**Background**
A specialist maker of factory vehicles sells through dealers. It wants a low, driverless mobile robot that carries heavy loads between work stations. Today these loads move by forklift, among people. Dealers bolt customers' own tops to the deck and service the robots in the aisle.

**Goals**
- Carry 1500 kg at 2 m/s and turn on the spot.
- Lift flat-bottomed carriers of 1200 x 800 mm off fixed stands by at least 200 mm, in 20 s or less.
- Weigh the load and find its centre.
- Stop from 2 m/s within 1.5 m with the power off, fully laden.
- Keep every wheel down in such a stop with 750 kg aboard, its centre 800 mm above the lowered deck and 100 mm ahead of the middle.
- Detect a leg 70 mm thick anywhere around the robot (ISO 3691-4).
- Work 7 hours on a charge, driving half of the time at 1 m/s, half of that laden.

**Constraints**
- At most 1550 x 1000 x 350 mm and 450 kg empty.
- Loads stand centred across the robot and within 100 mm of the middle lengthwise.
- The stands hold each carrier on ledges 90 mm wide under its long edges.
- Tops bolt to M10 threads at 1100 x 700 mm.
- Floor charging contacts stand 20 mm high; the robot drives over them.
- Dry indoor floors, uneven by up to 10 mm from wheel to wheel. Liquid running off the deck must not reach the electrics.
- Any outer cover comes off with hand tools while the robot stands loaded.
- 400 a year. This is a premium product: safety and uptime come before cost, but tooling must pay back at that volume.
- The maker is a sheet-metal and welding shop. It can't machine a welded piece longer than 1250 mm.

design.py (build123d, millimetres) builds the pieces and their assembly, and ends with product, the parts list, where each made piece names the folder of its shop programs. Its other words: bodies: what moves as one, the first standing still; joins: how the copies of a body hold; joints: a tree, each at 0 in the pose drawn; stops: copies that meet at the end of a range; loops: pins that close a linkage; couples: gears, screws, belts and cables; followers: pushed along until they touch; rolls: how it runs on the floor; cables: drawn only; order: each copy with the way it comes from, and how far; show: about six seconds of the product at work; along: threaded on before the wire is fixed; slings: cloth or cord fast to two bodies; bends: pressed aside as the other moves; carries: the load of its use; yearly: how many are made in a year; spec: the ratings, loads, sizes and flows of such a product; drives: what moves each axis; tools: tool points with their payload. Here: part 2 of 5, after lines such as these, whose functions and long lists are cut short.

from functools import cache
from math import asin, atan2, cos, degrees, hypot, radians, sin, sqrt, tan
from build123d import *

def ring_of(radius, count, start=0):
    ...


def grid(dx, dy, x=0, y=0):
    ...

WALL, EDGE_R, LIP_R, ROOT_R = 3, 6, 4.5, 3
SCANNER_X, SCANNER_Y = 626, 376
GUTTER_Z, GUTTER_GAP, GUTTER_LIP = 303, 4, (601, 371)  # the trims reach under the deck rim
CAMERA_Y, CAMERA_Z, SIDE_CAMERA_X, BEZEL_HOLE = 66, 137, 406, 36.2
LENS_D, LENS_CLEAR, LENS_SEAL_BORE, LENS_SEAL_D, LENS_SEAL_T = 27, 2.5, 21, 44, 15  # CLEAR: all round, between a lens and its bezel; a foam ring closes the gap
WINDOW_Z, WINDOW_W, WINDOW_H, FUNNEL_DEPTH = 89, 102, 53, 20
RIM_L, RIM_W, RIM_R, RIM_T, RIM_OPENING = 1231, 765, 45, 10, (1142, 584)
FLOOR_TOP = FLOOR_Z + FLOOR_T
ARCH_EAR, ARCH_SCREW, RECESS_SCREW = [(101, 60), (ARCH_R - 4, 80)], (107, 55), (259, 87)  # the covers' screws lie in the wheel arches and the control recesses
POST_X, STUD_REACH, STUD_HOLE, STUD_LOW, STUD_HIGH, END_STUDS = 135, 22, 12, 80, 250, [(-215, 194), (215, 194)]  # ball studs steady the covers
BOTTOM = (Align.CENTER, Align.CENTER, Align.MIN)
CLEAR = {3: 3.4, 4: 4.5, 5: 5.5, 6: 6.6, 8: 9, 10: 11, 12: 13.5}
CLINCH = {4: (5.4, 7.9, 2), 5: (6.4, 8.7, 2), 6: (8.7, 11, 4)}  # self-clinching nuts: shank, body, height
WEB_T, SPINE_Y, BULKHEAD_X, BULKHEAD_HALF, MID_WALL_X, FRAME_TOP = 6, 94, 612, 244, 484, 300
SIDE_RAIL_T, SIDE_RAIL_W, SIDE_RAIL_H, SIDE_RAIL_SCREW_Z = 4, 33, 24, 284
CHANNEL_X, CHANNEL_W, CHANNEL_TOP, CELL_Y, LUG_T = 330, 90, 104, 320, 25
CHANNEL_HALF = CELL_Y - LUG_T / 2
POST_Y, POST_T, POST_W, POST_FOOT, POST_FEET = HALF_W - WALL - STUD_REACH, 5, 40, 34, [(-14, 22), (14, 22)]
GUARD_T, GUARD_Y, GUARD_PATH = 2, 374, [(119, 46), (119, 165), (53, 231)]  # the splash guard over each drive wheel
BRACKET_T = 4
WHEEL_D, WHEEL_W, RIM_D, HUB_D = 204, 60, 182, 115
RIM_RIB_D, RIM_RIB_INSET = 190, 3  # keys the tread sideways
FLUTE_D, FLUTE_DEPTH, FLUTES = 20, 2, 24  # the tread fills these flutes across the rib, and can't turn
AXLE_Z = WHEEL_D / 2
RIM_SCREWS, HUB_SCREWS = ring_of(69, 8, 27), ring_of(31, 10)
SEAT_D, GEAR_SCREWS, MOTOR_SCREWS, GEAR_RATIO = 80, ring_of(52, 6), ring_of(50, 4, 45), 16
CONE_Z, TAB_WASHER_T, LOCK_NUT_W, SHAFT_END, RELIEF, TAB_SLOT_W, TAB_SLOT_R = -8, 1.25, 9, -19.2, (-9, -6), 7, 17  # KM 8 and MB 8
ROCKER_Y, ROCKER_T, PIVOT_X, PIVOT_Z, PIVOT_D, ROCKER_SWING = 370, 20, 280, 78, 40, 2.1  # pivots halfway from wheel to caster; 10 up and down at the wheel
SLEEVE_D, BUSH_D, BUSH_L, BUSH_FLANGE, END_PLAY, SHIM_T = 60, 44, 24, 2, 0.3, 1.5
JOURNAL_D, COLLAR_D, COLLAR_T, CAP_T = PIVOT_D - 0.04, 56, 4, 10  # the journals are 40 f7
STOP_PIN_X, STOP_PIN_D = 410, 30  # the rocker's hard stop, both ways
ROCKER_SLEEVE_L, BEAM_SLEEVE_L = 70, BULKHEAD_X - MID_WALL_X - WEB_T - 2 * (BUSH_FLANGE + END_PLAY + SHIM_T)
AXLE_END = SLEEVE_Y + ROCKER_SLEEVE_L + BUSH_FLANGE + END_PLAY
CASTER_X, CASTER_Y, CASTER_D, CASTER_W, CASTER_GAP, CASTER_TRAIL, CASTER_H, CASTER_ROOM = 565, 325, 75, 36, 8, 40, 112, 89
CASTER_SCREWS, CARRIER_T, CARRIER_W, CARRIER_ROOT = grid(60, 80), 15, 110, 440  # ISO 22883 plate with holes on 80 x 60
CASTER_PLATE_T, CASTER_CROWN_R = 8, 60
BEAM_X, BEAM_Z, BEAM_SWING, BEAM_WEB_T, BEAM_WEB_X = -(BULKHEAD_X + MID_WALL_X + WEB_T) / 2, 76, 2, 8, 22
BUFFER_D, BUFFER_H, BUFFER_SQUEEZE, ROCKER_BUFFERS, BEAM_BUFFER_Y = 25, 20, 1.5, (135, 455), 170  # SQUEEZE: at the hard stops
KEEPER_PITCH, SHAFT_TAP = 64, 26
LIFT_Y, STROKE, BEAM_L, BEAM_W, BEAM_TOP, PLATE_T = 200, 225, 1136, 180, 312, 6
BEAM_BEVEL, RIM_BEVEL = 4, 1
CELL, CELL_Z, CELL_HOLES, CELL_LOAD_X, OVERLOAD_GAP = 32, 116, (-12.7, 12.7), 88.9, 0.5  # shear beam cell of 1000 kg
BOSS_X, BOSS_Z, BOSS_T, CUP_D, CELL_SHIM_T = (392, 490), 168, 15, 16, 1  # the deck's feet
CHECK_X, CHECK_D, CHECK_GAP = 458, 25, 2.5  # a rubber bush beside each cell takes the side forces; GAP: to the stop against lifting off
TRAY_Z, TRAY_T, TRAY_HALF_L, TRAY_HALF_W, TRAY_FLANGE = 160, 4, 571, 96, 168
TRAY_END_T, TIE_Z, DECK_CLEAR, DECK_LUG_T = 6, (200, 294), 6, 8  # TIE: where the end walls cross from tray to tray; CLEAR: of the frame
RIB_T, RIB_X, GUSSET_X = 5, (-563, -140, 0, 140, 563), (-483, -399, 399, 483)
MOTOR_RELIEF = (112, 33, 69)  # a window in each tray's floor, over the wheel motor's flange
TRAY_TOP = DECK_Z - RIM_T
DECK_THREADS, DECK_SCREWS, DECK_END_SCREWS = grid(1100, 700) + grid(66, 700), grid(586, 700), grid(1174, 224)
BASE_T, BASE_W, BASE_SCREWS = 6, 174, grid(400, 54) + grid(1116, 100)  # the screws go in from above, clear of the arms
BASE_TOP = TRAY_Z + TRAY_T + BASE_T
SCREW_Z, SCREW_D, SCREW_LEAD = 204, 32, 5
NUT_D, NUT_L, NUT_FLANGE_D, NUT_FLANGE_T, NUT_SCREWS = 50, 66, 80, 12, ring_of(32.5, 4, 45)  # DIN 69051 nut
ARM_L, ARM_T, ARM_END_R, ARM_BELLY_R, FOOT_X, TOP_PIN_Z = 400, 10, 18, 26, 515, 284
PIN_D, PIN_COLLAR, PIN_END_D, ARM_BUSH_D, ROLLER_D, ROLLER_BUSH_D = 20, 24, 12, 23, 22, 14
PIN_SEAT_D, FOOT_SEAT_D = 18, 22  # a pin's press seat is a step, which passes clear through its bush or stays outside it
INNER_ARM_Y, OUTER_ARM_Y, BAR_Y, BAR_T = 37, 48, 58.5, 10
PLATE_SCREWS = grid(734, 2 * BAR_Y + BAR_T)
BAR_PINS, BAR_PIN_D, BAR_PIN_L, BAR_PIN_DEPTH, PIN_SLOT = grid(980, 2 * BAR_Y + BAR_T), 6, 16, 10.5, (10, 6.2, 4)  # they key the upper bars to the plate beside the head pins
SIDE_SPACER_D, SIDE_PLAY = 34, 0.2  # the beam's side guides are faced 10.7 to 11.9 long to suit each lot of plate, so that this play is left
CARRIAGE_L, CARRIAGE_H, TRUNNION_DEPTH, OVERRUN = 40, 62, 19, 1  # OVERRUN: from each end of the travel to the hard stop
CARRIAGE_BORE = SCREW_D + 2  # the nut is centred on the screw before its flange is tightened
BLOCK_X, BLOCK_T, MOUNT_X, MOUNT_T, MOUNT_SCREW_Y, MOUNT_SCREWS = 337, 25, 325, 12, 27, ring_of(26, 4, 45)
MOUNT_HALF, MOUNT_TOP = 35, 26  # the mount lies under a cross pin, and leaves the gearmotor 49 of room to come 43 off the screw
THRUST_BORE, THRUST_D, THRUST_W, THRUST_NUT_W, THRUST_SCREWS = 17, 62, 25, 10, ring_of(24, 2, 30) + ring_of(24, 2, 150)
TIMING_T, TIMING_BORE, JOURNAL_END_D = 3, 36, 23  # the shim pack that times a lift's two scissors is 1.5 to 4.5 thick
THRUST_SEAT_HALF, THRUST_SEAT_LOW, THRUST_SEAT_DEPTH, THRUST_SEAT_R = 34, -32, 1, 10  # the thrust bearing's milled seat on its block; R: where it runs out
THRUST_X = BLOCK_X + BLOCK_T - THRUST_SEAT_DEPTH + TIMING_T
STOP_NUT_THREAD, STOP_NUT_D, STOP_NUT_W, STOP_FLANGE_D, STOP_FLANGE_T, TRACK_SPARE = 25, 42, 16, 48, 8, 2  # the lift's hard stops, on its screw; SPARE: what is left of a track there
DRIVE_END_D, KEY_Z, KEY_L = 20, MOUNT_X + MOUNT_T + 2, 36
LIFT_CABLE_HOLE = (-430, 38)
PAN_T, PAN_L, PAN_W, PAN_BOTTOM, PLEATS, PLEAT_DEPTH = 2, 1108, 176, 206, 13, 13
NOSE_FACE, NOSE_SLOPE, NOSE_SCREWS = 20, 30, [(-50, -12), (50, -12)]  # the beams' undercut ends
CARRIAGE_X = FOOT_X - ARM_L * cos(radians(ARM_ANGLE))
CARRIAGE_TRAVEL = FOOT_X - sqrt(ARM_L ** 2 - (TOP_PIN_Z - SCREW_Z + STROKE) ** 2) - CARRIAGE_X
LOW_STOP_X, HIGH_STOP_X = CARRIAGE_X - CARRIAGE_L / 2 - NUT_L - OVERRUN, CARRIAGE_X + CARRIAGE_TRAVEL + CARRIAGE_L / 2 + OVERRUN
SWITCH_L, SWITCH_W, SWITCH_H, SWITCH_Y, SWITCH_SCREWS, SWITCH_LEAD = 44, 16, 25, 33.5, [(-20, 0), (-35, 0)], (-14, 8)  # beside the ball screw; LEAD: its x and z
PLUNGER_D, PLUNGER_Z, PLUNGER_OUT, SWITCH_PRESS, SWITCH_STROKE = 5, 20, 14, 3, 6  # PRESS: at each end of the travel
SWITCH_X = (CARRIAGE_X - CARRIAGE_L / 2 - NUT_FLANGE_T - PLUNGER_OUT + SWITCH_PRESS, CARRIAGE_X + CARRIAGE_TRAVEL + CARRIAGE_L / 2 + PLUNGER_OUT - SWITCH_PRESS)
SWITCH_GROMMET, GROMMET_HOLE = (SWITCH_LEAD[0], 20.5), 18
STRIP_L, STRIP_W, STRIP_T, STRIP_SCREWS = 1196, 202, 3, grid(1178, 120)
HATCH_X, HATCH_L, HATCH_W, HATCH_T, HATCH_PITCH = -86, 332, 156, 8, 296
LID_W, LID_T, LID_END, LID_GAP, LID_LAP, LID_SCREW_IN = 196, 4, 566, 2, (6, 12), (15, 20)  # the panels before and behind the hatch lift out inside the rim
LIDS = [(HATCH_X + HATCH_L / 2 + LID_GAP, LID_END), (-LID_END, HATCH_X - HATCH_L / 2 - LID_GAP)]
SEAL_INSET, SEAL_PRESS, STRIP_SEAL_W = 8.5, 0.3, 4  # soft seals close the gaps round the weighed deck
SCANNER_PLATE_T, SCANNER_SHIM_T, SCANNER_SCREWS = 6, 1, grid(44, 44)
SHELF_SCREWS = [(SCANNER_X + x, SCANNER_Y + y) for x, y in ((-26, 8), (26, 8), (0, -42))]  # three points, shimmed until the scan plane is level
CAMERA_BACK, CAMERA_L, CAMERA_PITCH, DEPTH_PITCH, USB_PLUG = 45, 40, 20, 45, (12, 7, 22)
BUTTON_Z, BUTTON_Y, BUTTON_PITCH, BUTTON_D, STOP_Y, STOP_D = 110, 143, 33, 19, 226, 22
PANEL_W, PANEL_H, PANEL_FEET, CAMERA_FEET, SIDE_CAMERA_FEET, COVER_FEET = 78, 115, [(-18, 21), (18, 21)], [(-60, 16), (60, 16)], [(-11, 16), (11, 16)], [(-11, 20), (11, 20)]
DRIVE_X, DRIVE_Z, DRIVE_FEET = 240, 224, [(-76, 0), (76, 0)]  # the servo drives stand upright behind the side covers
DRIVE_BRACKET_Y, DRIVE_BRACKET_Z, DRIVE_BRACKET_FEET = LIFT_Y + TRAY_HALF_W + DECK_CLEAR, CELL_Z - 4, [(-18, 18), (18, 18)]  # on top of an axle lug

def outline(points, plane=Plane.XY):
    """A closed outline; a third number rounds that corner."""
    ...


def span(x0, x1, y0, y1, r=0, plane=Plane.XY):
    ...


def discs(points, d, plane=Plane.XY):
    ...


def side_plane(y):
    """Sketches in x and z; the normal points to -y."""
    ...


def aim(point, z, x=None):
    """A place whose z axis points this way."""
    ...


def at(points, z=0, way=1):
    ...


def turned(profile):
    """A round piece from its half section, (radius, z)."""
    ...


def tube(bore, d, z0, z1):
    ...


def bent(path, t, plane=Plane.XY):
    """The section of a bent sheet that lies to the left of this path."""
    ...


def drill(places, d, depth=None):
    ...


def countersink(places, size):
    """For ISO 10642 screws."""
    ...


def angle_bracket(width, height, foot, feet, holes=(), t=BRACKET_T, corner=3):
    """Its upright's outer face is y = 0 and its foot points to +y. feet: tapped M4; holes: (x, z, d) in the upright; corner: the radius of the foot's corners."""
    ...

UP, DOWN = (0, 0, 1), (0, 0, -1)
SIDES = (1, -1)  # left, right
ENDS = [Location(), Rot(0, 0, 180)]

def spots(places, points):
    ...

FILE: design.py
def make_stop_pin():
    with BuildPart() as stop:
        Cylinder(STOP_PIN_D / 2, ROCKER_Y - CHANNEL_HALF + 6, align=BOTTOM)
    return stop.part


def make_post():
    """Stands beside a drive wheel and holds the side cover and props the side rail; its foot points to +y. It is screwed on, so that a rocker can be drawn off its axle sideways."""
    height, (x, z), ramp = SIDE_RAIL_SCREW_Z + 12 - FLOOR_TOP, ARCH_EAR[0], ARCH_EAR[1][1] + 10
    with BuildPart() as post:
        extrude(bent([(0, height), (0, 0), (POST_FOOT, 0)], POST_T, Plane.YZ), POST_X - x, both=True)
        for s in SIDES:
            waist = [(s * (POST_X - x), z - FLOOR_TOP), (s * POST_W / 2, ramp - FLOOR_TOP), (s * POST_W / 2, height), (s * (POST_X - x), height)]
            extrude(outline(waist, Plane.XZ), 60, both=True, mode=Mode.SUBTRACT)
        drill(at(POST_FEET, POST_T), 5, POST_T + 1)
        drill([aim((s * (POST_X - ARCH_SCREW[0]), 0, ARCH_SCREW[1] - FLOOR_TOP), (0, -1, 0)) for s in SIDES], 4, POST_T + 1)
        drill([aim((0, 0, STUD_HIGH - FLOOR_TOP), (0, -1, 0))], STUD_HOLE, POST_T + 1)
        drill([aim((0, 0, SIDE_RAIL_SCREW_Z - FLOOR_TOP), (0, -1, 0))], CLEAR[6], POST_T + 1)
    return post.part


def make_wheel_guard():
    """Catches what the tread throws off. Drawn on the right, from its posts inward."""
    with BuildPart() as guard:
        extrude(bent(GUARD_PATH + [(-x, z) for x, z in GUARD_PATH[::-1]], GUARD_T, side_plane(-GUARD_Y)), POST_Y - POST_T - GUARD_Y)
    return guard.part


def edge_guard(width, height, r, skin=1.2, lip=5):
    """A U-strip round the edge of a cable window."""
    def window(by, z):
        return span(-width / 2 - by, width / 2 + by, -height / 2 - by, height / 2 + by, r + by, Plane.XY.offset(z))
    with BuildPart() as guard:
        extrude(window(0, 0), WEB_T)
        for z in (-skin, WEB_T):
            extrude(window(lip, z), skin)
        extrude(window(-skin, -skin), WEB_T + 2 * skin, mode=Mode.SUBTRACT)
    return guard.part


def make_cover_bracket():
    z = STUD_LOW - FLOOR_TOP
    return angle_bracket(40, z + 16, 30, COVER_FEET, [(0, z, STUD_HOLE)])


def ball_stud(reach):
    """Its base is bonded to the inside of a cover, which lies this far from the frame."""
    neck = reach + WEB_T + 3
    return turned([(0, 0), (12, 0), (12, 1.5), (3, 1.5), (3, neck), (4, neck + 1.5, 1.5), (4, neck + 3.5, 1.5), (2, neck + 6), (0, neck + 6)])


def make_stud_socket():
    r = STUD_HOLE / 2
    return turned([(5, -2), (r + 3, -2), (r + 3, 0), (r, 0), (r, WEB_T), (r + 1, WEB_T), (r - 1, WEB_T + 3), (3, WEB_T + 3), (3, 0)])


def make_camera_bracket():
    holes = [(s * CAMERA_Y + k * CAMERA_PITCH / 2, CAMERA_Z - FLOOR_TOP, CLEAR[3]) for s in SIDES for k in SIDES] + [(s * DEPTH_PITCH / 2, WINDOW_Z - FLOOR_TOP, CLEAR[3]) for s in SIDES]
    return angle_bracket(170, CAMERA_Z - FLOOR_TOP + 16, 28, CAMERA_FEET, holes)


def make_side_camera_bracket():
    z = CAMERA_Z - FLOOR_TOP
    return angle_bracket(40, z + 16, 28, SIDE_CAMERA_FEET, [(k * CAMERA_PITCH / 2, z, CLEAR[3]) for k in SIDES])


def make_button_panel():
    return angle_bracket(PANEL_W - 4, PANEL_H, 33, PANEL_FEET, [(s * BUTTON_PITCH / 2, BUTTON_Z - FLOOR_TOP, BUTTON_D + 0.3) for s in SIDES])


def deep_panel(side):
    """Its hole is 22.3, IEC 60947-5-1; the cover is screwed to its outer corner, on this side."""
    holes = [(0, BUTTON_Z - FLOOR_TOP, STOP_D + 0.3), (side * (RECESS_SCREW[0] - STOP_Y), RECESS_SCREW[1] - FLOOR_TOP, 4)]
    return angle_bracket(PANEL_W + 6, PANEL_H, 30, PANEL_FEET, holes, corner=18)


def make_stop_panel():
    return deep_panel(-1)


def make_socket_panel():
    return deep_panel(1)


def make_scanner_plate():
    """Hangs under the shelf's corner guard."""
    x, y = SCANNER_X, SCANNER_Y
    with BuildPart() as plate:
        extrude(span(x - 34, x + 34, y - 50, y + 33, 10), SCANNER_PLATE_T)
        drill(at(SHELF_SCREWS), 5)
        countersink(at(spots([Pos(x, y)], SCANNER_SCREWS), SCANNER_PLATE_T), 5)
    return plate.part


def make_drive_bracket():
    """Holds a wheel drive upright above the rocker. Its back is y = 0 and its foot points to +y."""
    z, half, foot, neck = DRIVE_Z - DRIVE_BRACKET_Z, DRIVE_FEET[1][0] + 9, 30, 30
    right = [(foot, 0), (foot, neck, 10), (half, z - 48, 10), (half, z + 50, 5)]
    with BuildPart() as bracket:
        extrude(bent([(0, z + 50), (0, 0), (28, 0)], BRACKET_T, Plane.YZ), half, both=True)
        extrude(outline(right + [(-p[0], *p[1:]) for p in right[::-1]], Plane.XZ), 40, both=True, mode=Mode.INTERSECT)
        drill(at(DRIVE_BRACKET_FEET, BRACKET_T), CLEAR[5], BRACKET_T + 1)
        drill([aim((x, 0, z), (0, -1, 0)) for x, y in DRIVE_FEET], 5, BRACKET_T + 1)
    return bracket.part


# ---------------------------------------------------------------- Suspension
def buffer_gap(lever, swing):
    """The height of an edge that has squeezed its buffer after this swing."""
    return round(FLOOR_TOP + BUFFER_H - BUFFER_SQUEEZE + lever * tan(radians(swing)), 1)


def make_rocker_plate():
    """Drawn in the robot's x and z: wheel seat, pivot, the slot that ends its swing on the stop pin, and the slot for the caster's carrier."""
    rear, fore = (buffer_gap(abs(x - PIVOT_X), ROCKER_SWING) for x in ROCKER_BUFFERS)
    low, high, play = CASTER_H - 0.1, CASTER_H + CARRIER_T + 0.1, 1
    travel = (STOP_PIN_X - PIVOT_X) * sin(radians(ROCKER_SWING))
    with BuildPart() as plate:
        extrude(outline([(30, rear), (PIVOT_X - 60, rear, 20), (PIVOT_X - 28, 39, 20), (PIVOT_X + 28, 39, 20), (STOP_PIN_X + 18, 47, 15), (436, fore, 5), (470, fore, 5), (482, low), (CARRIER_ROOT, low), (CARRIER_ROOT, high),
                         (510, high), (510, 134, 3), (490, 140, 20), (30, 140)]), ROCKER_T)
        extrude(discs([(0, AXLE_Z)], 134), ROCKER_T)
        with BuildSketch():
            with Locations((STOP_PIN_X, PIVOT_Z)):
                SlotCenterToCenter(2 * (travel - play), STOP_PIN_D + 2 * play, rotation=90)
            with Locations((0, AXLE_Z)):
                Circle(SEAT_D / 2)
            with Locations((PIVOT_X, PIVOT_Z)):
                Circle(SLEEVE_D / 2 + 0.1)
        extrude(amount=ROCKER_T, mode=Mode.SUBTRACT)
        drill(at(spots([Pos(0, AXLE_Z)], GEAR_SCREWS)), CLEAR[8])
    return plate.part


def caster_carrier(side):
    """Its tongue, on this side, sits in the rocker's slot beside the load cell's stand."""
    root, half, prong = CARRIER_ROOT - CASTER_X, CARRIER_W / 2, CELL_Y + LUG_T / 2 + 7.5 - CASTER_Y
    left = [(45, -half, 8), (45, half, 8), (root, half), (root, prong), (CHECK_X + 26 - CASTER_X, prong, 10), (CHECK_X + 26 - CASTER_X, -10, 20), (-45, -half, 20)]
    with BuildPart() as carrier:
        extrude(outline([(x, side * y, *r) for x, y, *r in left]), CARRIER_T)
        countersink(at(CASTER_SCREWS, CARRIER_T), 8)
    return carrier.part


def make_caster_carrier():
    return caster_carrier(1)


def make_right_caster_carrier():
    return caster_carrier(-1)


def sleeve_profile(length):
    a, b = BUSH_D / 2, SLEEVE_D / 2
    return [(a + 0.8, 0), (b - 1, 0), (b, 1), (b, length - 1), (b - 1, length), (a + 0.8, length), (a, length - 0.8), (a, 0.8)]


def make_rocker_sleeve():
    return turned(sleeve_profile(ROCKER_SLEEVE_L))


def make_beam_sleeve():
    return turned(sleeve_profile(BEAM_SLEEVE_L))


def make_pivot_bush():
    a, b = PIVOT_D / 2 + 0.02, BUSH_D / 2
    return turned([(a + 0.6, BUSH_FLANGE), (26.5, BUSH_FLANGE), (26.5, 0), (b, 0), (b, 1 - BUSH_L), (b - 0.6, -BUSH_L), (a + 0.4, -BUSH_L), (a, 0.4 - BUSH_L), (a, BUSH_FLANGE - 0.6)])


def make_axle():
    """A stub: one screw draws its collar against the lug, the other holds the cap that leaves the rocker its end play. z = 0 is the lug's inner face."""
    seat, r, collar, end = PIVOT_D / 2 - 0.01, JOURNAL_D / 2, LUG_T + COLLAR_T, AXLE_END - CHANNEL_HALF
    with BuildPart() as axle:
        add(turned([(0, 0.5), (seat - 1, 0.5), (seat, 1.5), (seat, LUG_T), (COLLAR_D / 2, LUG_T), (COLLAR_D / 2, collar), (r, collar), (r, end - 1), (r - 1, end), (0, end)]))
        drill(at([(0, 0)], 0.5, -1) + at([(0, 0)], end), 12, SHAFT_TAP)
    return axle.part


def make_beam_pin():
    with BuildPart() as piece:
        Cylinder(JOURNAL_D / 2, BULKHEAD_X + WEB_T - MID_WALL_X + 2, align=BOTTOM)
        chamfer(edges().filter_by(GeomType.CIRCLE), 1)
        drill(at([(0, 0)], 0, -1), 12, SHAFT_TAP)
    return piece.part


def make_axle_cap():
    with BuildPart() as cap:
        Cylinder(COLLAR_D / 2, CAP_T, align=BOTTOM)
        countersink(at([(0, 0)], CAP_T), 12)
    return cap.part


def make_keeper():
    with BuildPart() as keeper:
        extrude(span(-KEEPER_PITCH / 2 - 12, KEEPER_PITCH / 2 + 12, -24, 24, 8), CAP_T)
        countersink(at([(0, 0)], CAP_T), 12)
        drill(at([(s * KEEPER_PITCH / 2, 0) for s in SIDES]), CLEAR[6])
    return keeper.part


def make_beam_top():
    """Narrow in the middle, so that both ends of the sleeve stand free to be gripped."""
    waist, end, caster = BEAM_WEB_X + BEAM_WEB_T + 7, CASTER_Y + CARRIER_W / 2, -CASTER_X - BEAM_X
    left = [(waist, end, 8), (caster - 44, end, 8), (caster - 44, CASTER_Y - CARRIER_W / 2, 20), (-waist, CASTER_Y - CARRIER_W, 20)]
    with BuildPart() as top:
        extrude(outline(left + [(x, -y, r) for x, y, r in left[::-1]]), CARRIER_T)
        countersink(at(spots([Pos(-CASTER_X - BEAM_X, s * CASTER_Y) for s in SIDES], CASTER_SCREWS), CARRIER_T), 8)
    return top.part


def make_beam_web():
    low = buffer_gap(BEAM_BUFFER_Y, BEAM_SWING)
    with BuildPart() as web:
        extrude(outline([(-192, low, 8), (192, low, 8), (240, CASTER_H - 14, 8), (240, CASTER_H), (-240, CASTER_H), (-240, CASTER_H - 14, 8)]), BEAM_WEB_T)
        extrude(outline([(-70, low), (-22, FLOOR_TOP + 4, 30), (22, FLOOR_TOP + 4, 30), (70, low)]), BEAM_WEB_T)
        drill(at([(0, BEAM_Z)]), SLEEVE_D + 0.2)
    return web.part


# ---------------------------------------------------------------- Wheel drive: z points outward from the rocker's outer face
def make_bearing_housing():
    """Seats for two 32008 taper roller bearings and a 50 x 68 x 7 lip seal"""
    seat = 33.98
    with BuildPart() as housing:
        add(turned([(34.6, -10), (39.2, -10), (39.98, -9.2), (39.98, 0), (61, 0), (62, 1), (62, 9), (61, 10), (42, 10), (42, 42), (41, 43), (34.6, 43), (seat, 42.4), (seat, 16), (30.5, 16), (30.5, 11), (seat, 11), (seat, -9.4)]))
        drill(at(GEAR_SCREWS), CLEAR[8])
    return housing.part


def make_wheel_shaft():
    """The outer cone is pressed on; the inner one slides on 40 g6, up to the shims that set it, and is held by the lock nut on M40 x 1.5, with a slot for the tab washer.
    Bored and keyed (DIN 6885, 6 x 6) for the gearbox"""
    with BuildPart() as piece:
        add(turned([(10.6, SHAFT_END), (19, SHAFT_END), (20, SHAFT_END + 1), (20, RELIEF[0]), (18.8, RELIEF[0]), (18.8, RELIEF[1]), (19.99, RELIEF[1]), (19.99, 14), (20.015, 15), (20.015, 35), (24.2, 35), (25, 36.4), (25, 45), (37.4, 45),
                    (38, 45.6), (38, 57), (16.98, 57), (16.98, 66.4), (16.4, 67), (13.5, 67), (13, 66.5), (13, 22), (10, 22), (10, SHAFT_END + 0.6)]))
        extrude(span(0, 12.6, -3, 3, plane=Plane.XY.offset(SHAFT_END)), 23 - SHAFT_END, mode=Mode.SUBTRACT)
        extrude(span(-TAB_SLOT_W / 2, TAB_SLOT_W / 2, SHAFT_END - 10, RELIEF[1] + 1, TAB_SLOT_W / 2 - 0.01, side_plane(25)), 25 - TAB_SLOT_R, mode=Mode.SUBTRACT)
        drill(at(HUB_SCREWS), 6)
    return piece.part


def make_hub():
    r = HUB_D / 2 - 0.03
    with BuildPart() as hub:
        add(turned([(39, 46), (74, 46), (74.5, 46.5), (74.5, 58), (r, 58), (r, 67), (r - 1, 68), (17.8, 68), (17, 67.2), (17, 57.6), (17.6, 57), (38.3, 57), (38.3, 46.7)]))
        with Locations(*at(HUB_SCREWS, 68)):
            CounterBoreHole(CLEAR[6] / 2, 5.5, 6.5)
        drill(at(RIM_SCREWS), 6)
    return hub.part


def tread_seat():
    r, rib, back = RIM_D / 2, RIM_RIB_D / 2, 68 - WHEEL_W
    return [(r, back), (r, back + RIM_RIB_INSET), (rib, back + RIM_RIB_INSET + 1), (rib, 67 - RIM_RIB_INSET), (r, 68 - RIM_RIB_INSET), (r, 68)]


FLUTE_AT = ring_of(RIM_RIB_D / 2 - FLUTE_DEPTH + FLUTE_D / 2, FLUTES)


def make_wheel_rim():
    bore, back = HUB_D / 2, 68 - WHEEL_W
    with BuildPart() as rim:
        add(turned([(85, back), *tread_seat(), (bore + 1.5, 68), (bore, 66.5), (bore, 58.6), (bore + 0.6, 58), (84, 58), (84, back + 1)]))
        drill(at(FLUTE_AT), FLUTE_D)
        with Locations(*at(RIM_SCREWS, 68)):
            CounterBoreHole(CLEAR[6] / 2, 5.5, 5.5)
    return rim.part


def make_tread():
    back = 68 - WHEEL_W
    with BuildPart() as tread:
        add(turned([(WHEEL_D / 2 - 0.3, back, 3), (WHEEL_D / 2, back + WHEEL_W / 2), (WHEEL_D / 2 - 0.3, 68, 3), (RIM_D / 2, 68), (RIM_D / 2, back)]))
        add(make_wheel_rim(), mode=Mode.SUBTRACT)
    return tread.part


def make_hub_plug():
    barbs = [point for z in (65, 62) for point in ((12.7, z), (13.1, z), (13.1, z - 1), (12.7, z - 2))]
    return turned([(0, 68), (15, 68), (15, 67), (12.7, 67), *barbs, (12.7, 59), (11.5, 59), (11.5, 66), (0, 66)])


def make_bearing_cone():
    return turned([(20, 0), (30, 0), (25.5, 19), (20, 19)])


def make_bearing_cup():
    return turned([(29.2, 4.5), (34, 4.5), (34, 19), (25.75, 19)])


def make_lip_seal():
    return turned([(25, 36.5), (27, 36), (27, 41), (32, 41), (32, 36), (34, 36), (34, 43), (26, 43), (25, 38.5)])


def make_lock_nut():
    """KM 8"""
    face = CONE_Z - TAB_WASHER_T
    with BuildPart() as nut:
        add(tube(40, 58, face - LOCK_NUT_W, face))
        with Locations((0, 0, face - LOCK_NUT_W / 2)):
            with PolarLocations(29, 4):
                Box(5, 6, LOCK_NUT_W, mode=Mode.SUBTRACT)
    return nut.part


def make_tab_washer():
    """MB 8. Its inner tab lies in the shaft's slot; one outer tab is bent into the nut once it is tight, and is drawn flat"""
    with BuildPart() as washer:
        with BuildSketch(Plane.XY.offset(CONE_Z - TAB_WASHER_T)):
            Circle(25)
            with PolarLocations(27.5, 13):
                Rectangle(7, 5.8)
            Circle(20.05, mode=Mode.SUBTRACT)
            with Locations((0, 20)):
                Rectangle(6, 5)
        extrude(amount=TAB_WASHER_T)
    return washer.part


def make_gear_case():
    with BuildPart() as case:
        add(turned([(12, -20), (32, -20), (32, -17.5), (39.98, -17.5), (39.98, -20), (60, -20), (60, -32), (44, -32), (44, -108), (16, -108), (16, -100), (35, -100), (35, -26), (12, -26)]))
        extrude(span(-45, 45, -45, 45, 6, Plane.XY.offset(-120)), 12)
        add(turned([(0, -120), (30, -120), (30, -116), (16, -116), (16, -107), (0, -107)]), mode=Mode.SUBTRACT)
        add(tube(69.4, 74.8, -120, -118.4), mode=Mode.SUBTRACT)
        drill(at(GEAR_SCREWS, -20), 8, 12)
        drill(at(MOTOR_SCREWS, -108), 6, 12)
    return case.part


def make_gear_carrier():
    with BuildPart() as carrier:
        add(turned([(0, 18), (9.4, 18), (9.99, 17.4), (9.99, -20), (11.9, -20), (11.9, -26.2), (34.8, -26.2), (34.8, -70), (8.2, -70), (8.2, -40), (0, -40)]))
        extrude(span(8, 12.4, -2.99, 2.99, plane=Plane.XY.offset(-15)), 30)
    return carrier.part


def make_gear_sun():
    return turned([(0, -40.2), (8, -40.2), (8, -95), (15.9, -95), (15.9, -115), (7, -115), (7, -98), (0, -98)])


def make_motor_stator():
    with BuildPart() as stator:
        add(turned([(7.1, -117), (29.98, -117), (29.98, -120), (43, -120), (43, -220), (7.1, -220), (7.1, -212), (23, -212), (23, -138), (7.1, -138)]))
        extrude(span(-45, 45, -45, 45, 6, Plane.XY.offset(-130)), 10)
        drill(at([(0, 0)], -120), 14.2, 20)
        drill(at(MOTOR_SCREWS), CLEAR[6])
        with Locations(aim((40, 0, -200), (1, 0, 0))):  # power plug
            Cylinder(11, 18, align=BOTTOM)
    return stator.part

def make_motor_rotor():
    return turned([(0, -99), (7, -99), (7, -138.2), (22.5, -138.2), (22.5, -211.8), (7, -211.8), (7, -262), (0, -262)])


def make_motor_brake():
    with BuildPart() as brake:
        add(tube(14.4, 86, -252, -220))
        with Locations(aim((38, 0, -233), (1, 0, 0))):
            Cylinder(6, 14, align=BOTTOM)
    return brake.part


def make_motor_encoder():
    with BuildPart() as encoder:
        add(turned([(7.2, -252), (27, -252), (27, -265), (0, -265), (0, -263), (7.2, -263)]))
        with Locations(aim((25, 0, -258.5), (1, 0, 0))):
            Cylinder(6, 27, align=BOTTOM)
    return encoder.part


# ---------------------------------------------------------------- Caster: z from the floor, trailing to -x
def make_caster_plate():
    with BuildPart() as plate:
        extrude(span(-42.5, 42.5, -50, 50, 8, Plane.XY.offset(CASTER_H - CASTER_PLATE_T)), CASTER_PLATE_T)
        add(turned([(0, 104), (34, 104), (34, 96), (9, 96), (9, 87), (14, 87), (14, 84), (0, 84)]))
        drill(at(CASTER_SCREWS), CLEAR[8])
    return plate.part


def make_caster_fork():
    half = CASTER_W + CASTER_GAP / 2 + 1
    with BuildPart() as fork:
        add(turned([(9.1, 95.9), (37, 95.9), (39, 92), (39, 84), (14.2, 84), (14.2, 87.1), (9.1, 87.1)]))
        leg = [(-CASTER_TRAIL - 12, 26, 10), (-CASTER_TRAIL + 12, 26, 10), (24, 84), (24, 90), (-30, 90)]
        for y in (half + 5, -half):
            extrude(outline(leg, side_plane(y)), 5)
        for s in SIDES:
            extrude(span(-30, 24, s * 24, s * half, plane=Plane.XY.offset(84)), 6)
        with Locations((-CASTER_TRAIL, 0, CASTER_D / 2)):
            Cylinder(7.5, 2 * half + 16, rotation=(90, 0, 0))
            Cylinder(11, CASTER_GAP - 0.4, rotation=(90, 0, 0))
    return fork.part


def make_caster_wheel():
    """Its tread is crowned, so that it swivels on a small patch."""
    h, r, lean = CASTER_W / 2, CASTER_D / 2, radians(13)
    apex = r + CASTER_CROWN_R * (1 / cos(lean) - 1)
    half = [(7.55, h), (16, h), (18, h - 4), (r - 13, h - 4), (r - 11, h), (apex - h * tan(lean), h, 3)]
    return turned([*half, (apex, 0, CASTER_CROWN_R), *[(p[0], -p[1], *p[2:]) for p in half[::-1]]])


def make_buffer():
    return turned([(0, BUFFER_H), (BUFFER_D / 2, BUFFER_H), (BUFFER_D / 2, 0), (3, 0), (3, 9), (0, 9)])


# ---------------------------------------------------------------- Weighing deck
def make_load_cell():
    with BuildPart() as cell:
        extrude(span(-25.4, CELL_LOAD_X + 15.7, -CELL / 2, CELL / 2), CELL)
        drill(at([(x, 0) for x in CELL_HOLES]), 13)
        drill(at([(CELL_LOAD_X, 0)], CELL), 17, CELL / 2)
        with Locations(aim((-25.4, 0, CELL / 2), (-1, 0, 0))):  # cable gland
            Cylinder(6, 9.6, align=BOTTOM)
        drill([aim((52, s * CELL / 2, CELL / 2), (0, s, 0)) for s in SIDES], 24, 11)
    return cell.part


CUP_Z = BOSS_Z - CELL_SHIM_T - CELL_Z  # above the cell's seat


def make_rocker_pin():
    """It stands in the cell and tilts on its domed ends, so that only upright force reaches the cell."""
    low, high = CELL / 2, CUP_Z - 4
    return turned([(0, low), (3, low), (8, low + 1, 1), (8, high - 1, 1), (3, high), (0, high)])


def make_load_cup():
    r = CUP_D / 2 - 0.05
    return turned([(0, CUP_Z - 4), (8.5, CUP_Z - 4), (8.5, CUP_Z - 10), (14, CUP_Z - 10), (14, CUP_Z), (r, CUP_Z), (r, CUP_Z + 9), (r - 1, CUP_Z + 10), (0, CUP_Z + 10)])


def make_check_bush():
    """Rubber between two steel sleeves: stiff sideways, soft along its axis. z = 0 is the deck foot's underside."""
    half = [(6, -CHECK_GAP), (8, -CHECK_GAP), (8, 1), (CHECK_D / 2 - 1, 1), (CHECK_D / 2 - 1, 0), (CHECK_D / 2, 0)]
    return turned(half + [(r, BOSS_T - z) for r, z in half[::-1]])


def make_load_boss():
    """A foot of the weighed deck, welded to a tray's outer wall under two gussets."""
    half = CELL_Y - LIFT_Y - TRAY_HALF_W
    with BuildPart() as boss:
        extrude(span(*BOSS_X, -half, half), BOSS_T)
        drill(at([(CHANNEL_X + CELL_LOAD_X, 0)]), CUP_D)
        drill(at([(CHECK_X, 0)]), CHECK_D)
    return boss.part


def flange_prop(z, foot):
    """Props a tray's flange from its wall, from this height up; drawn in the robot's y and z."""
    wall, tip, top = LIFT_Y + TRAY_HALF_W, LIFT_Y + TRAY_FLANGE - 2, TRAY_TOP - TRAY_T
    with BuildPart() as prop:
        extrude(outline([(wall, z), (wall + foot, z), (tip, top - 12), (tip, top), (wall + 7, top), (wall, top - 7)]), RIB_T)
    return prop.part


def make_deck_rib():
    return flange_prop(TRAY_Z + 2 * TRAY_T + 2, 8)


def make_deck_gusset():
    return flange_prop(BOSS_Z + BOSS_T, 42)


def make_deck_lug():
    """Takes one of the rim's end screws, at its origin."""
    x, y = DECK_END_SCREWS[-1]
    with BuildPart() as lug:
        extrude(span(TRAY_HALF_L + TRAY_END_T - x, 9, -8, 8), DECK_LUG_T)
        Hole(3)
    return lug.part


def make_tray():
    """The bay of one lift. Its outer wall stands on two load cells and carries the deck rim on its ribbed flange"""
    height, w = TRAY_TOP - TRAY_Z, TRAY_HALF_W
    with BuildPart() as tray:
        extrude(bent([(-w, height - 2), (-w, 0), (w, 0), (w, height - TRAY_T), (TRAY_FLANGE, height - TRAY_T)], TRAY_T, Plane.YZ), TRAY_HALF_L, both=True)
        drill(at(BASE_SCREWS), 6)
        drill([aim((s * DRIVE_X + x, w, DRIVE_Z - TRAY_Z), (0, 1, 0)) for s in SIDES for x, y in DRIVE_FEET], 5, TRAY_T + 1)  # for the lift's drive, at whichever end is the rear
        extrude(span(-MOTOR_RELIEF[0] / 2, MOTOR_RELIEF[0] / 2, *MOTOR_RELIEF[1:], 8), TRAY_T, mode=Mode.SUBTRACT)
        drill(at([(s * CHECK_X, CELL_Y - LIFT_Y) for s in SIDES]), 18)  # for the check screws and their driver
        drill(at(LIFT_GROMMETS), GROMMET_HOLE)
        drill(at([(x, y - LIFT_Y) for x, y in DECK_SCREWS if y > 0]), CLINCH[6][0])
        drill(at([(x, y - LIFT_Y) for x, y in DECK_THREADS if y > 0]), 12)
    return tray.part


def make_tray_end():
    """Closes both trays and ties them into one frame, so that neither can roll; drawn in the robot's y and z"""
    inner, outer, (low, high) = LIFT_Y - TRAY_HALF_W, LIFT_Y + TRAY_HALF_W, TIE_Z
    left = [(inner, low, 6), (inner, TRAY_Z), (outer, TRAY_Z, 2 * TRAY_T), (outer, TRAY_TOP), (inner, TRAY_TOP), (inner, high, 6)]
    with BuildPart() as end:
        extrude(outline(left + [(-p[0], *p[1:]) for p in left[::-1]]), TRAY_END_T)
    return end.part


def make_deck_rim():
    with BuildPart() as rim:
        with BuildSketch():
            RectangleRounded(RIM_L, RIM_W, RIM_R)
            RectangleRounded(*RIM_OPENING, 3, mode=Mode.SUBTRACT)
        extrude(amount=RIM_T)
        chamfer(edges().group_by(Axis.Z)[-1], RIM_BEVEL)
        drill(at(DECK_THREADS), 10)
        countersink(at(DECK_SCREWS + DECK_END_SCREWS, RIM_T), 6)
    return rim.part


def make_centre_strip():
    """A frame under the hatch and the lids. The battery lifts out through the middle opening; fuses, contactors, modules, board, fans and filters lie under the other two."""
    x, y = HATCH_L / 2 - 9, HATCH_W / 2 - 7
    end = [(x, -y, 3), (x, -14, 3), (x - 20, -14, 3), (x - 20, 14, 3), (x, 14, 3), (x, y, 3)]
    with BuildPart() as strip:
        extrude(span(-STRIP_L / 2, STRIP_L / 2, -STRIP_W / 2, STRIP_W / 2, 3), STRIP_T)
        extrude(outline([(HATCH_X + s * u, s * v, r) for s in SIDES for u, v, r in end]), STRIP_T, mode=Mode.SUBTRACT)
        with BuildSketch():
            with Locations((HATCH_X, 86), (HATCH_X, -86)):
                SlotOverall(100, 11)
        extrude(amount=STRIP_T, mode=Mode.SUBTRACT)
        drill(at(STRIP_SCREWS), CLEAR[5])
        drill(at([(HATCH_X + s * HATCH_PITCH / 2, 0) for s in SIDES]), CLINCH[5][0])
        for x0, x1 in LIDS:
            x, y, ear = (x1 - x0) / 2 - LID_LAP[0], LID_W / 2 - LID_LAP[1], 18
            end = [(x - ear, -y, 3), (x - ear, ear - y, 3), (x, ear - y, 3), (x, y - ear, 3), (x - ear, y - ear, 3), (x - ear, y, 3)]
            extrude(outline([((x0 + x1) / 2 + s * u, s * v, r) for s in SIDES for u, v, r in end]), STRIP_T, mode=Mode.SUBTRACT)
            drill(at(lid_screws(x0, x1)), CLINCH[4][0])
    return strip.part


def lid_screws(x0, x1):
    return grid(x1 - x0 - 2 * LID_SCREW_IN[0], LID_W - 2 * LID_SCREW_IN[1], (x0 + x1) / 2)


def service_lid(x0, x1):
    with BuildPart() as lid:
        extrude(span(x0, x1, -LID_W / 2, LID_W / 2, 3), LID_T)
        countersink(at(lid_screws(x0, x1), LID_T), 4)
    return lid.part


def make_front_lid():
    return service_lid(*LIDS[0])


def make_rear_lid():
    return service_lid(*LIDS[1])


def make_deck_seal():
    """Stuck under the deck rim, at z = 0. Its lip lies on the trims, and keeps what runs off the deck in their gutter."""
    with BuildPart() as seal:
        for outer, inner, depth in ((SEAL_INSET - 5, SEAL_INSET + 2, 1), (SEAL_INSET, SEAL_INSET + 1, TRAY_TOP - GUTTER_Z + SEAL_PRESS)):
            with BuildSketch():
                RectangleRounded(RIM_L - 2 * outer, RIM_W - 2 * outer, RIM_R - outer)
                RectangleRounded(RIM_L - 2 * inner, RIM_W - 2 * inner, RIM_R - inner, mode=Mode.SUBTRACT)
            extrude(amount=-depth)
    return seal.part


def make_strip_seal():
    """Stuck on the centre strip's edge, and squeezed against a tray's wall."""
    with BuildPart() as seal:
        extrude(span(-TRAY_HALF_L, TRAY_HALF_L, STRIP_W / 2, STRIP_W / 2 + STRIP_SEAL_W), STRIP_T)
    return seal.part


def make_hatch():
    with BuildPart() as hatch:
        extrude(span(-HATCH_L / 2, HATCH_L / 2, -HATCH_W / 2, HATCH_W / 2, 4), HATCH_T)
        countersink(at([(s * HATCH_PITCH / 2, 0) for s in SIDES], HATCH_T), 5)
    return hatch.part


# ---------------------------------------------------------------- Lift: two scissors in a row under each beam
def make_lift_base():
    with BuildPart() as base:
        extrude(span(-BEAM_L / 2, BEAM_L / 2, -BASE_W / 2, BASE_W / 2, 3), BASE_T)
        countersink(at(BASE_SCREWS, BASE_T), 6)
        drill(at(LIFT_GROMMETS), GROMMET_HOLE)
        drill(at(spots(SWITCH_PLACES, SWITCH_SCREWS)), 4)
        countersink(at(BLOCK_FEET, 0, -1), 6)
    return base.part


BLOCK_FEET = [(-MOUNT_X - MOUNT_T / 2, s * MOUNT_SCREW_Y) for s in SIDES]
SWITCH_PLACES = [end * Pos(SWITCH_X[0], -SWITCH_Y, BASE_TOP) for end in ENDS] + [Pos(SWITCH_X[1], SWITCH_Y, BASE_TOP) * ENDS[1]]  # a lower one at each nut, and the upper one
LIFT_GROMMETS = [LIFT_CABLE_HOLE, *spots(SWITCH_PLACES, [SWITCH_GROMMET])]


def roller_slots():
    """The rollers never reach their ends: the stops on the ball screw meet first."""
    with BuildSketch() as slots:
        with Locations(*[(s * (CARRIAGE_X + CARRIAGE_TRAVEL / 2), 0) for s in SIDES]):
            SlotCenterToCenter(CARRIAGE_TRAVEL + 2 * (OVERRUN + TRACK_SPARE), ROLLER_D + 0.2)
    return slots.sketch


def make_lower_bar():
    low = BASE_TOP - SCREW_Z
    right = [(FOOT_X + 23, low), (FOOT_X + 23, 22, 16), (475, 22, 20), (445, 4, 20), (310, 4, 20), (280, 22, 20), (100, 22, 20), (70, -6, 20)]
    with BuildPart() as bar:
        extrude(outline(right + [(-p[0], *p[1:]) for p in right[::-1]]), BAR_T)
        extrude(roller_slots(), BAR_T, mode=Mode.SUBTRACT)
        drill(at([(FOOT_X, 0), (-FOOT_X, 0)]), FOOT_SEAT_D)
    return bar.part


def make_cheek():
    low = BASE_TOP - SCREW_Z
    with BuildPart() as cheek:
        extrude(outline([(-23, low), (23, low), (23, 20, 16), (-23, 20, 16)]), BAR_T)
        Hole(PIN_D / 2)
    return cheek.part


def make_upper_bar():
    high = BEAM_TOP - PLATE_T - PAN_T - TOP_PIN_Z
    with BuildPart() as bar:
        extrude(outline([(-FOOT_X - 22, -20, 14), (FOOT_X + 22, -20, 14), (FOOT_X + 22, high), (-FOOT_X - 22, high)]), BAR_T)
        extrude(roller_slots(), BAR_T, mode=Mode.SUBTRACT)
        drill(at([(FOOT_X, 0), (-FOOT_X, 0)]), ROLLER_D + 0.05)
        drill([aim((x, high, BAR_T / 2), (0, 1, 0)) for x, y in PLATE_SCREWS if y > 0], 5, 12)
        with Locations(*[aim((x, high, BAR_T / 2), (0, 1, 0)) for x, y in BAR_PINS if y > 0]):
            add(turned([(0, 0), (BAR_PIN_D / 2, 0), (BAR_PIN_D / 2, -BAR_PIN_DEPTH), (0, -BAR_PIN_DEPTH - 0.3 * BAR_PIN_D)]), mode=Mode.SUBTRACT)
    return bar.part


def scissor_arm(middle):
    lean = asin((ARM_BELLY_R - ARM_END_R) / (ARM_L / 2))
    eyes = [(0, ARM_END_R, -1), (ARM_L / 2, ARM_BELLY_R, -1), (ARM_L / 2, ARM_BELLY_R, 1), (ARM_L, ARM_END_R, 1)]
    flank = [(x + way * r * sin(lean), r * cos(lean)) for x, r, way in eyes]
    with BuildPart() as arm:
        with BuildSketch():
            with BuildLine():
                for s in SIDES:
                    a, b, c, d = [(x, s * y) for x, y in flank]
                    Line(a, b)
                    ThreePointArc(b, (ARM_L / 2, s * ARM_BELLY_R), c)
                    Line(c, d)
                for (x, y), tip in ((flank[0], -ARM_END_R), (flank[-1], ARM_L + ARM_END_R)):
                    ThreePointArc((x, y), (tip, 0), (x, -y))
            make_face()
        extrude(amount=ARM_T, dir=UP)
        for x, d in ((0, ARM_BUSH_D), (ARM_L / 2, middle), (ARM_L, PIN_D)):
            drill(at([(x, 0)]), d)
    return arm.part


def make_outer_arm():
    return scissor_arm(PIN_SEAT_D)


def make_inner_arm():
    return scissor_arm(ARM_BUSH_D)


def make_arm_bush():
    return tube(PIN_D + 0.03, ARM_BUSH_D, 0, ARM_T)


PIN_R, CLIP_Y, CLIP_D, CLIP_T, CLIP_GROOVE = PIN_D / 2 + 0.02, BAR_Y + BAR_T + 0.3, 9, 1.1, 1.15  # a press fit in the arms; DIN 6799 clip 9
JOURNAL_R, PIN_SEAT_R = PIN_D / 2 - 0.015, PIN_SEAT_D / 2 + 0.02  # 20 f7 in the bushes; a press fit


def roller_journal():
    """The end of a pin, from the shoulder beside the bar outward."""
    r = PIN_END_D / 2 - 0.02
    return [(r, BAR_Y - 0.3), (r, CLIP_Y), (CLIP_D / 2, CLIP_Y), (CLIP_D / 2, CLIP_Y + CLIP_GROOVE), (r, CLIP_Y + CLIP_GROOVE), (r, CLIP_Y + 2.8), (r - 0.5, CLIP_Y + 3.3), (0, CLIP_Y + 3.3)]


def pin(collar, end):
    half = [(PIN_COLLAR / 2, collar), *end]
    return turned(half + [(r, -z) for r, z in half[::-1]])


def make_cross_pin():
    y = OUTER_ARM_Y + ARM_T
    return pin(INNER_ARM_Y - 0.3, [(JOURNAL_R, INNER_ARM_Y - 0.3), (JOURNAL_R, OUTER_ARM_Y - 0.3), (JOURNAL_R - 0.3, OUTER_ARM_Y), (PIN_SEAT_R, OUTER_ARM_Y), (PIN_SEAT_R, y - 0.6), (PIN_SEAT_R - 0.6, y), (0, y)])


def make_head_pin():
    return pin(INNER_ARM_Y, [(PIN_R, INNER_ARM_Y), (PIN_R, BAR_Y - 0.9), (PIN_R - 0.6, BAR_Y - 0.3), *roller_journal()])


def make_roller_pin():
    return pin(OUTER_ARM_Y, [(PIN_R, OUTER_ARM_Y), (PIN_R, BAR_Y - 0.9), (PIN_R - 0.6, BAR_Y - 0.3), *roller_journal()])


FOOT_CLIP_D, FOOT_CLIP_T, FOOT_CLIP_Y = 12, 1.3, INNER_ARM_Y - 1.7  # DIN 6799 clip 12
KEEP_CLIP_D, KEEP_CLIP_T, KEEP_CLIP_Y, PULLER_DEPTH = 15, 1.5, BAR_Y - 5, 12  # DIN 6799 clip 15


def make_foot_pin():
    """Pressed into the lower bar up to its head; its journal runs on through the arm's bush into the cheek, with a clip behind."""
    head, groove, seat = BAR_Y + BAR_T, FOOT_CLIP_Y + FOOT_CLIP_T + 0.05, FOOT_SEAT_D / 2 + 0.02
    return turned([(0, head + 2), (seat + 2, head + 2), (seat + 2, head), (seat, head), (seat, BAR_Y + 0.6), (seat - 0.6, BAR_Y), (JOURNAL_R, BAR_Y), (JOURNAL_R, INNER_ARM_Y + 0.6), (JOURNAL_R - 0.6, INNER_ARM_Y),
                   (8, INNER_ARM_Y), (8, groove), (FOOT_CLIP_D / 2, groove), (FOOT_CLIP_D / 2, FOOT_CLIP_Y), (8, FOOT_CLIP_Y), (8, FOOT_CLIP_Y - 2), (7.5, FOOT_CLIP_Y - 2.5), (0, FOOT_CLIP_Y - 2.5)])


def make_trunnion():
    """Pressed into the carriage up to its shoulder. A clip inside the track keeps it there, and its end is tapped M5 for a puller."""
    shoulder, collar, groove = INNER_ARM_Y - 0.5, INNER_ARM_Y + ARM_T + 0.3, KEEP_CLIP_Y + KEEP_CLIP_T + 0.05
    root, journal = shoulder - TRUNNION_DEPTH, roller_journal()
    with BuildPart() as trunnion:
        add(turned([(0, root), (PIN_SEAT_R - 0.6, root), (PIN_SEAT_R, root + 0.6), (PIN_SEAT_R, shoulder), (JOURNAL_R - 0.2, shoulder), (JOURNAL_R, shoulder + 0.2), (JOURNAL_R, collar), (10.9, collar), (10.9, KEEP_CLIP_Y),
                    (KEEP_CLIP_D / 2, KEEP_CLIP_Y), (KEEP_CLIP_D / 2, groove), (10.9, groove), (10.9, BAR_Y - 0.3), *journal]))
        drill(at([(0, 0)], journal[-1][1]), 5, PULLER_DEPTH)
    return trunnion.part


def make_roller():
    a, b = ROLLER_BUSH_D / 2, ROLLER_D / 2
    return turned([(a + 0.4, 0), (b - 0.4, 0), (b, 0.4), (b, BAR_T - 0.4), (b - 0.4, BAR_T), (a + 0.4, BAR_T), (a, BAR_T - 0.4), (a, 0.4)])


def make_roller_bush():
    return tube(PIN_END_D + 0.04, ROLLER_BUSH_D, 0, BAR_T)


def make_side_spacer():
    """On a head pin, between the inner arm and the upper bar."""
    a, b, length = PIN_D / 2 + 0.15, SIDE_SPACER_D / 2, BAR_Y - INNER_ARM_Y - ARM_T - SIDE_PLAY
    return turned([(a + 0.5, 0), (b - 0.5, 0), (b, 0.5), (b, length - 0.5), (b - 0.5, length), (a + 0.5, length), (a, length - 0.5), (a, 0.5)])


def make_bar_pin():
    a, b = BAR_PIN_D / 2 - 1.2, BAR_PIN_D / 2
    return turned([(a, 0), (b - 0.4, 0), (b, 1.2), (b, BAR_PIN_L - 1.2), (b - 0.4, BAR_PIN_L), (a, BAR_PIN_L)])


def make_carriage():
    """z along the ball screw; the nut's flange bears on z = 0."""
    half = INNER_ARM_Y - 0.5
    with BuildPart() as carriage:
        extrude(span(-half, half, -CARRIAGE_H / 2, CARRIAGE_H / 2), CARRIAGE_L)
        Hole(CARRIAGE_BORE / 2)
        drill(at(NUT_SCREWS, 0, -1), 8, 18)
        drill([aim((0, 0, CARRIAGE_L / 2), (1, 0, 0))], PIN_SEAT_D)
    return carriage.part


def make_bearing_block():
    """Welded between the lower bars. The outer ring of the screw's thrust bearing is screwed to it over the timing shim,
    on a seat that is milled square to the base and the bars after welding."""
    low, notch = BASE_TOP - SCREW_Z, THRUST_BORE / 2 + 4
    right = [(BAR_Y, low), (BAR_Y, 2), (34, 2, 6), (34, 26, 6), (notch, 26, 2), (notch, -notch, notch - 0.01)]
    with BuildPart() as block:
        extrude(outline(right + [(-p[0], *p[1:]) for p in right[::-1]]), BLOCK_T)
        with BuildSketch(Plane.XZ.offset(-THRUST_SEAT_LOW)):
            with Locations((0, BLOCK_T - THRUST_SEAT_DEPTH + THRUST_SEAT_R)):
                SlotCenterToCenter(2 * THRUST_SEAT_HALF, 2 * THRUST_SEAT_R)
        extrude(amount=-THRUST_D, mode=Mode.SUBTRACT)
        drill(at(THRUST_SCREWS), 6)
    return block.part


def make_timing_shim():
    """Drops over the ball screw. It bears on the bearing's outer ring alone, and holds the turning inner ring off the block."""
    with BuildPart() as shim:
        with BuildSketch():
            Circle(THRUST_D / 2)
            Circle(TIMING_BORE / 2, mode=Mode.SUBTRACT)
            Rectangle(JOURNAL_END_D + 2, THRUST_D, align=(Align.CENTER, Align.MAX), mode=Mode.SUBTRACT)
        extrude(amount=TIMING_T)
        drill(at(THRUST_SCREWS), CLEAR[6])
    return shim.part


def make_thrust_outer_ring():
    with BuildPart() as ring:
        add(tube(30.2, THRUST_D, 0, THRUST_W))
        drill(at(ring_of(24, 6, 30)), CLEAR[6])
    return ring.part


def precision_nut(thread, d, width):
    """Slotted for a hook spanner, and locked by pins that press on its thread."""
    with BuildPart() as nut:
        add(tube(thread, d, 0, width))
        with Locations((0, 0, width / 2)):
            with PolarLocations(d / 2, 4):
                Box(4, 4, width, mode=Mode.SUBTRACT)
    return nut.part


def make_motor_mount():
    low = BASE_TOP - SCREW_Z
    with BuildPart() as mount:
        extrude(span(-MOUNT_HALF, MOUNT_HALF, low, MOUNT_TOP), MOUNT_T)
        Hole(20.02)
        drill(at(MOUNT_SCREWS), CLEAR[5])
        drill([aim((s * MOUNT_SCREW_Y, low, MOUNT_T / 2), (0, -1, 0)) for s in SIDES], 6, 14)
    return mount.part


def make_key():
    """DIN 6885 A, 6 x 6, as it lies in the ball screw."""
    with BuildPart() as piece:
        with BuildSketch(Plane.YZ.offset(DRIVE_END_D / 2 - 3.5)):
            with Locations((0, KEY_Z + KEY_L / 2)):
                SlotOverall(KEY_L, 6, rotation=90)
        extrude(amount=6)
    return piece.part


def make_ball_screw():
    """z points to the motor, whose hollow shaft carries that end and lets it slide; the other end is fixed in the thrust bearing.
    The nuts land on the two flanges in its middle; beyond each track is the thread for a stop collar."""
    r, journal, bore, drive, end = SCREW_D / 2, JOURNAL_END_D / 2, THRUST_BORE / 2, DRIVE_END_D / 2 - 0.01, KEY_Z + KEY_L + 2
    tail, flange, thread = THRUST_X + THRUST_W + THRUST_NUT_W + 2, LOW_STOP_X - STOP_FLANGE_T, HIGH_STOP_X + STOP_NUT_W + 2
    half = [(r - 2, flange), (STOP_FLANGE_D / 2, flange), (STOP_FLANGE_D / 2, LOW_STOP_X), (r, LOW_STOP_X), (r, HIGH_STOP_X), (STOP_NUT_THREAD / 2, HIGH_STOP_X), (STOP_NUT_THREAD / 2, thread), (journal, thread + 1)]
    with BuildPart() as screw:
        add(turned([(0, -tail), (bore - 0.6, -tail), (bore, 0.6 - tail), (bore, -THRUST_X), (journal, -THRUST_X), *[(u, -z) for u, z in half[::-1]], *half,
                    (journal, MOUNT_X), (drive, MOUNT_X), (drive, end - 1), (drive - 1, end), (0, end)]))
        add(make_key(), mode=Mode.SUBTRACT)
    return screw.part


def make_ball_nut():
    """Its flange pushes on the carriage at z = 0."""
    bore = SCREW_D / 2 + 0.1
    with BuildPart() as nut:
        add(turned([(bore, 0), (NUT_FLANGE_D / 2, 0), (NUT_FLANGE_D / 2, -NUT_FLANGE_T), (NUT_D / 2, -NUT_FLANGE_T), (NUT_D / 2, -NUT_L), (bore, -NUT_L)]))
        Box(100, CARRIAGE_H, 200, mode=Mode.INTERSECT)
        drill(at(NUT_SCREWS), CLEAR[8])
    return nut.part


def make_lift_gearbox():
    """z = 0 is its flange; the hollow shaft opens to -z."""
    with BuildPart() as gearbox:
        add(turned([(15.1, -3), (20, -3), (20, 0), (32, 0), (32, 60), (0, 60), (0, 50), (22, 50), (22, 12), (15.1, 12)]))
        drill(at(MOUNT_SCREWS, 0, -1), 5, 10)
    return gearbox.part


def make_lift_output():
    with BuildPart() as output:
        add(turned([(DRIVE_END_D / 2 + 0.5, -3), (15, -3), (15, 12.1), (21.9, 12.1), (21.9, 49.9), (0, 49.9), (0, 44), (DRIVE_END_D / 2, 44), (DRIVE_END_D / 2, -2.5)]))
        extrude(span(0, DRIVE_END_D / 2 + 2.8, -3, 3, plane=Plane.XY.offset(-3)), 47, mode=Mode.SUBTRACT)
    return output.part


def make_lift_motor():
    with BuildPart() as motor:
        extrude(span(-30, 30, -30, 30, 7, Plane.XY.offset(60)), 100)
        add(tube(0, 54, 160, 185))
        with Locations((-LIFT_CABLE_HOLE[1] + 2, 12, -LIFT_CABLE_HOLE[0] - MOUNT_X - MOUNT_T)):  # plug for motor, brake and encoder
            Box(16, 20, 16)
    return motor.part


PLUNGER_PLANE = Plane.YZ.shift_origin((0, 0, PLUNGER_Z))


def make_end_switch():
    """Its plunger points to +x, and is met head on. It is set along its slots, from above."""
    with BuildPart() as switch:
        extrude(span(-SWITCH_L, 0, -SWITCH_W / 2, SWITCH_W / 2, 2), SWITCH_H)
        drill([PLUNGER_PLANE.location], PLUNGER_D + 0.1, 6 + SWITCH_STROKE)
        with BuildSketch():
            with Locations(*SWITCH_SCREWS):
                SlotCenterToCenter(4, CLEAR[4])
        extrude(amount=SWITCH_H, mode=Mode.SUBTRACT)
    return switch.part


def make_switch_plunger():
    return turned([(0, -6), (PLUNGER_D / 2, -6), (PLUNGER_D / 2, PLUNGER_OUT, 0.5), (0, PLUNGER_OUT)])


def make_grommet():
    neck = BASE_T + TRAY_T
    return turned([(5, -2), (12, -2), (12, 0), (9, 0), (9, neck), (10, neck), (9, neck + 2), (5, neck + 2)])


def make_beam_skirt():
    """The skirt of a beam; z = 0 is its upper face."""
    depth = PAN_BOTTOM - BEAM_TOP + PLATE_T
    with BuildPart() as pan:
        for half, reach, plane in ((PAN_W / 2, PAN_L / 2, Plane.YZ), (PAN_L / 2, PAN_W / 2, Plane.XZ)):
            extrude(bent([(half, depth), (half, 0), (-half, 0), (-half, depth)], PAN_T, plane), reach - 2 * PAN_T, both=True)
        drill(at(PLATE_SCREWS), CLEAR[5])
        drill(at(BAR_PINS), CLEAR[6])
        drill([aim((s * PAN_L / 2, y, z), (s, 0, 0)) for s in SIDES for y, z in NOSE_SCREWS], CLEAR[4], PAN_T + 1)
    return pan.part


def nose_profile():
    reach = (BEAM_L - PAN_L) / 2
    return [(0, 0), (0, -NOSE_FACE - NOSE_SLOPE), (1, -NOSE_FACE - NOSE_SLOPE), (reach, -NOSE_FACE), (reach, 0)]


def make_beam_nose():
    """The undercut end of a beam, under its plate; x = 0 lies on the skirt."""
    with BuildPart() as nose:
        extrude(outline(nose_profile(), Plane.XZ), PAN_W / 2, both=True)
        drill([aim((0, y, z), (-1, 0, 0)) for y, z in NOSE_SCREWS], 4, 10.5)
    return nose.part


def make_beam_plate():
    """The bevel of its outer edge nudges a pallet that stands a little aside."""
    with BuildPart() as plate:
        Box(BEAM_L, BEAM_W, PLATE_T, align=BOTTOM)
        chamfer(edges().group_by(Axis.Z)[-1].sort_by(Axis.Y)[1:], BEAM_BEVEL)
        countersink(at(PLATE_SCREWS, PLATE_T), 5)
        extrude(pin_slots(), PIN_SLOT[2], mode=Mode.SUBTRACT)
    return plate.part


def pin_slots():
    """In the plate's underside: they hold the bars' pins sideways only."""
    with BuildSketch() as slots:
        with Locations(*BAR_PINS):
            SlotOverall(*PIN_SLOT[:2])
    return slots.sketch


def make_bellows():
    """Folded flat; its cuffs lie on the lift's base and inside the beam's skirt."""
    height = PAN_BOTTOM - BASE_TOP
    def level(z, inset):
        return span(-PAN_L / 2 + inset, PAN_L / 2 - inset, -PAN_W / 2 + inset, PAN_W / 2 - inset, plane=Plane.XY.offset(z))
    def pleats(inset):
        return [level(k * (height - 1) / (2 * PLEATS), inset + (k % 2) * PLEAT_DEPTH) for k in range(2 * PLEATS + 1)]
    with BuildPart() as bellows:
        loft(pleats(-1), ruled=True)
        loft(pleats(1), ruled=True, mode=Mode.SUBTRACT)
        extrude(level(0, 0) - level(0, PLEAT_DEPTH + 1), 0.6)
        extrude(level(height - 1, -1), 0.6)
        extrude(level(height - 1, PAN_T), 13)
        extrude(level(height - 1, PAN_T + 0.6), 13, mode=Mode.SUBTRACT)
    return bellows.part


# ---------------------------------------------------------------- Sensors and controls: z points out of the robot
def make_bezel():
    bore = LENS_D / 2 + LENS_CLEAR
    return turned([(bore, -WALL), (17.5, -WALL), (18, 0.5 - WALL), (18, 0), (20.5, 0), (20.5, 0.7), (19.7, 1.5), (17.5, 1.5), (bore, -1)])
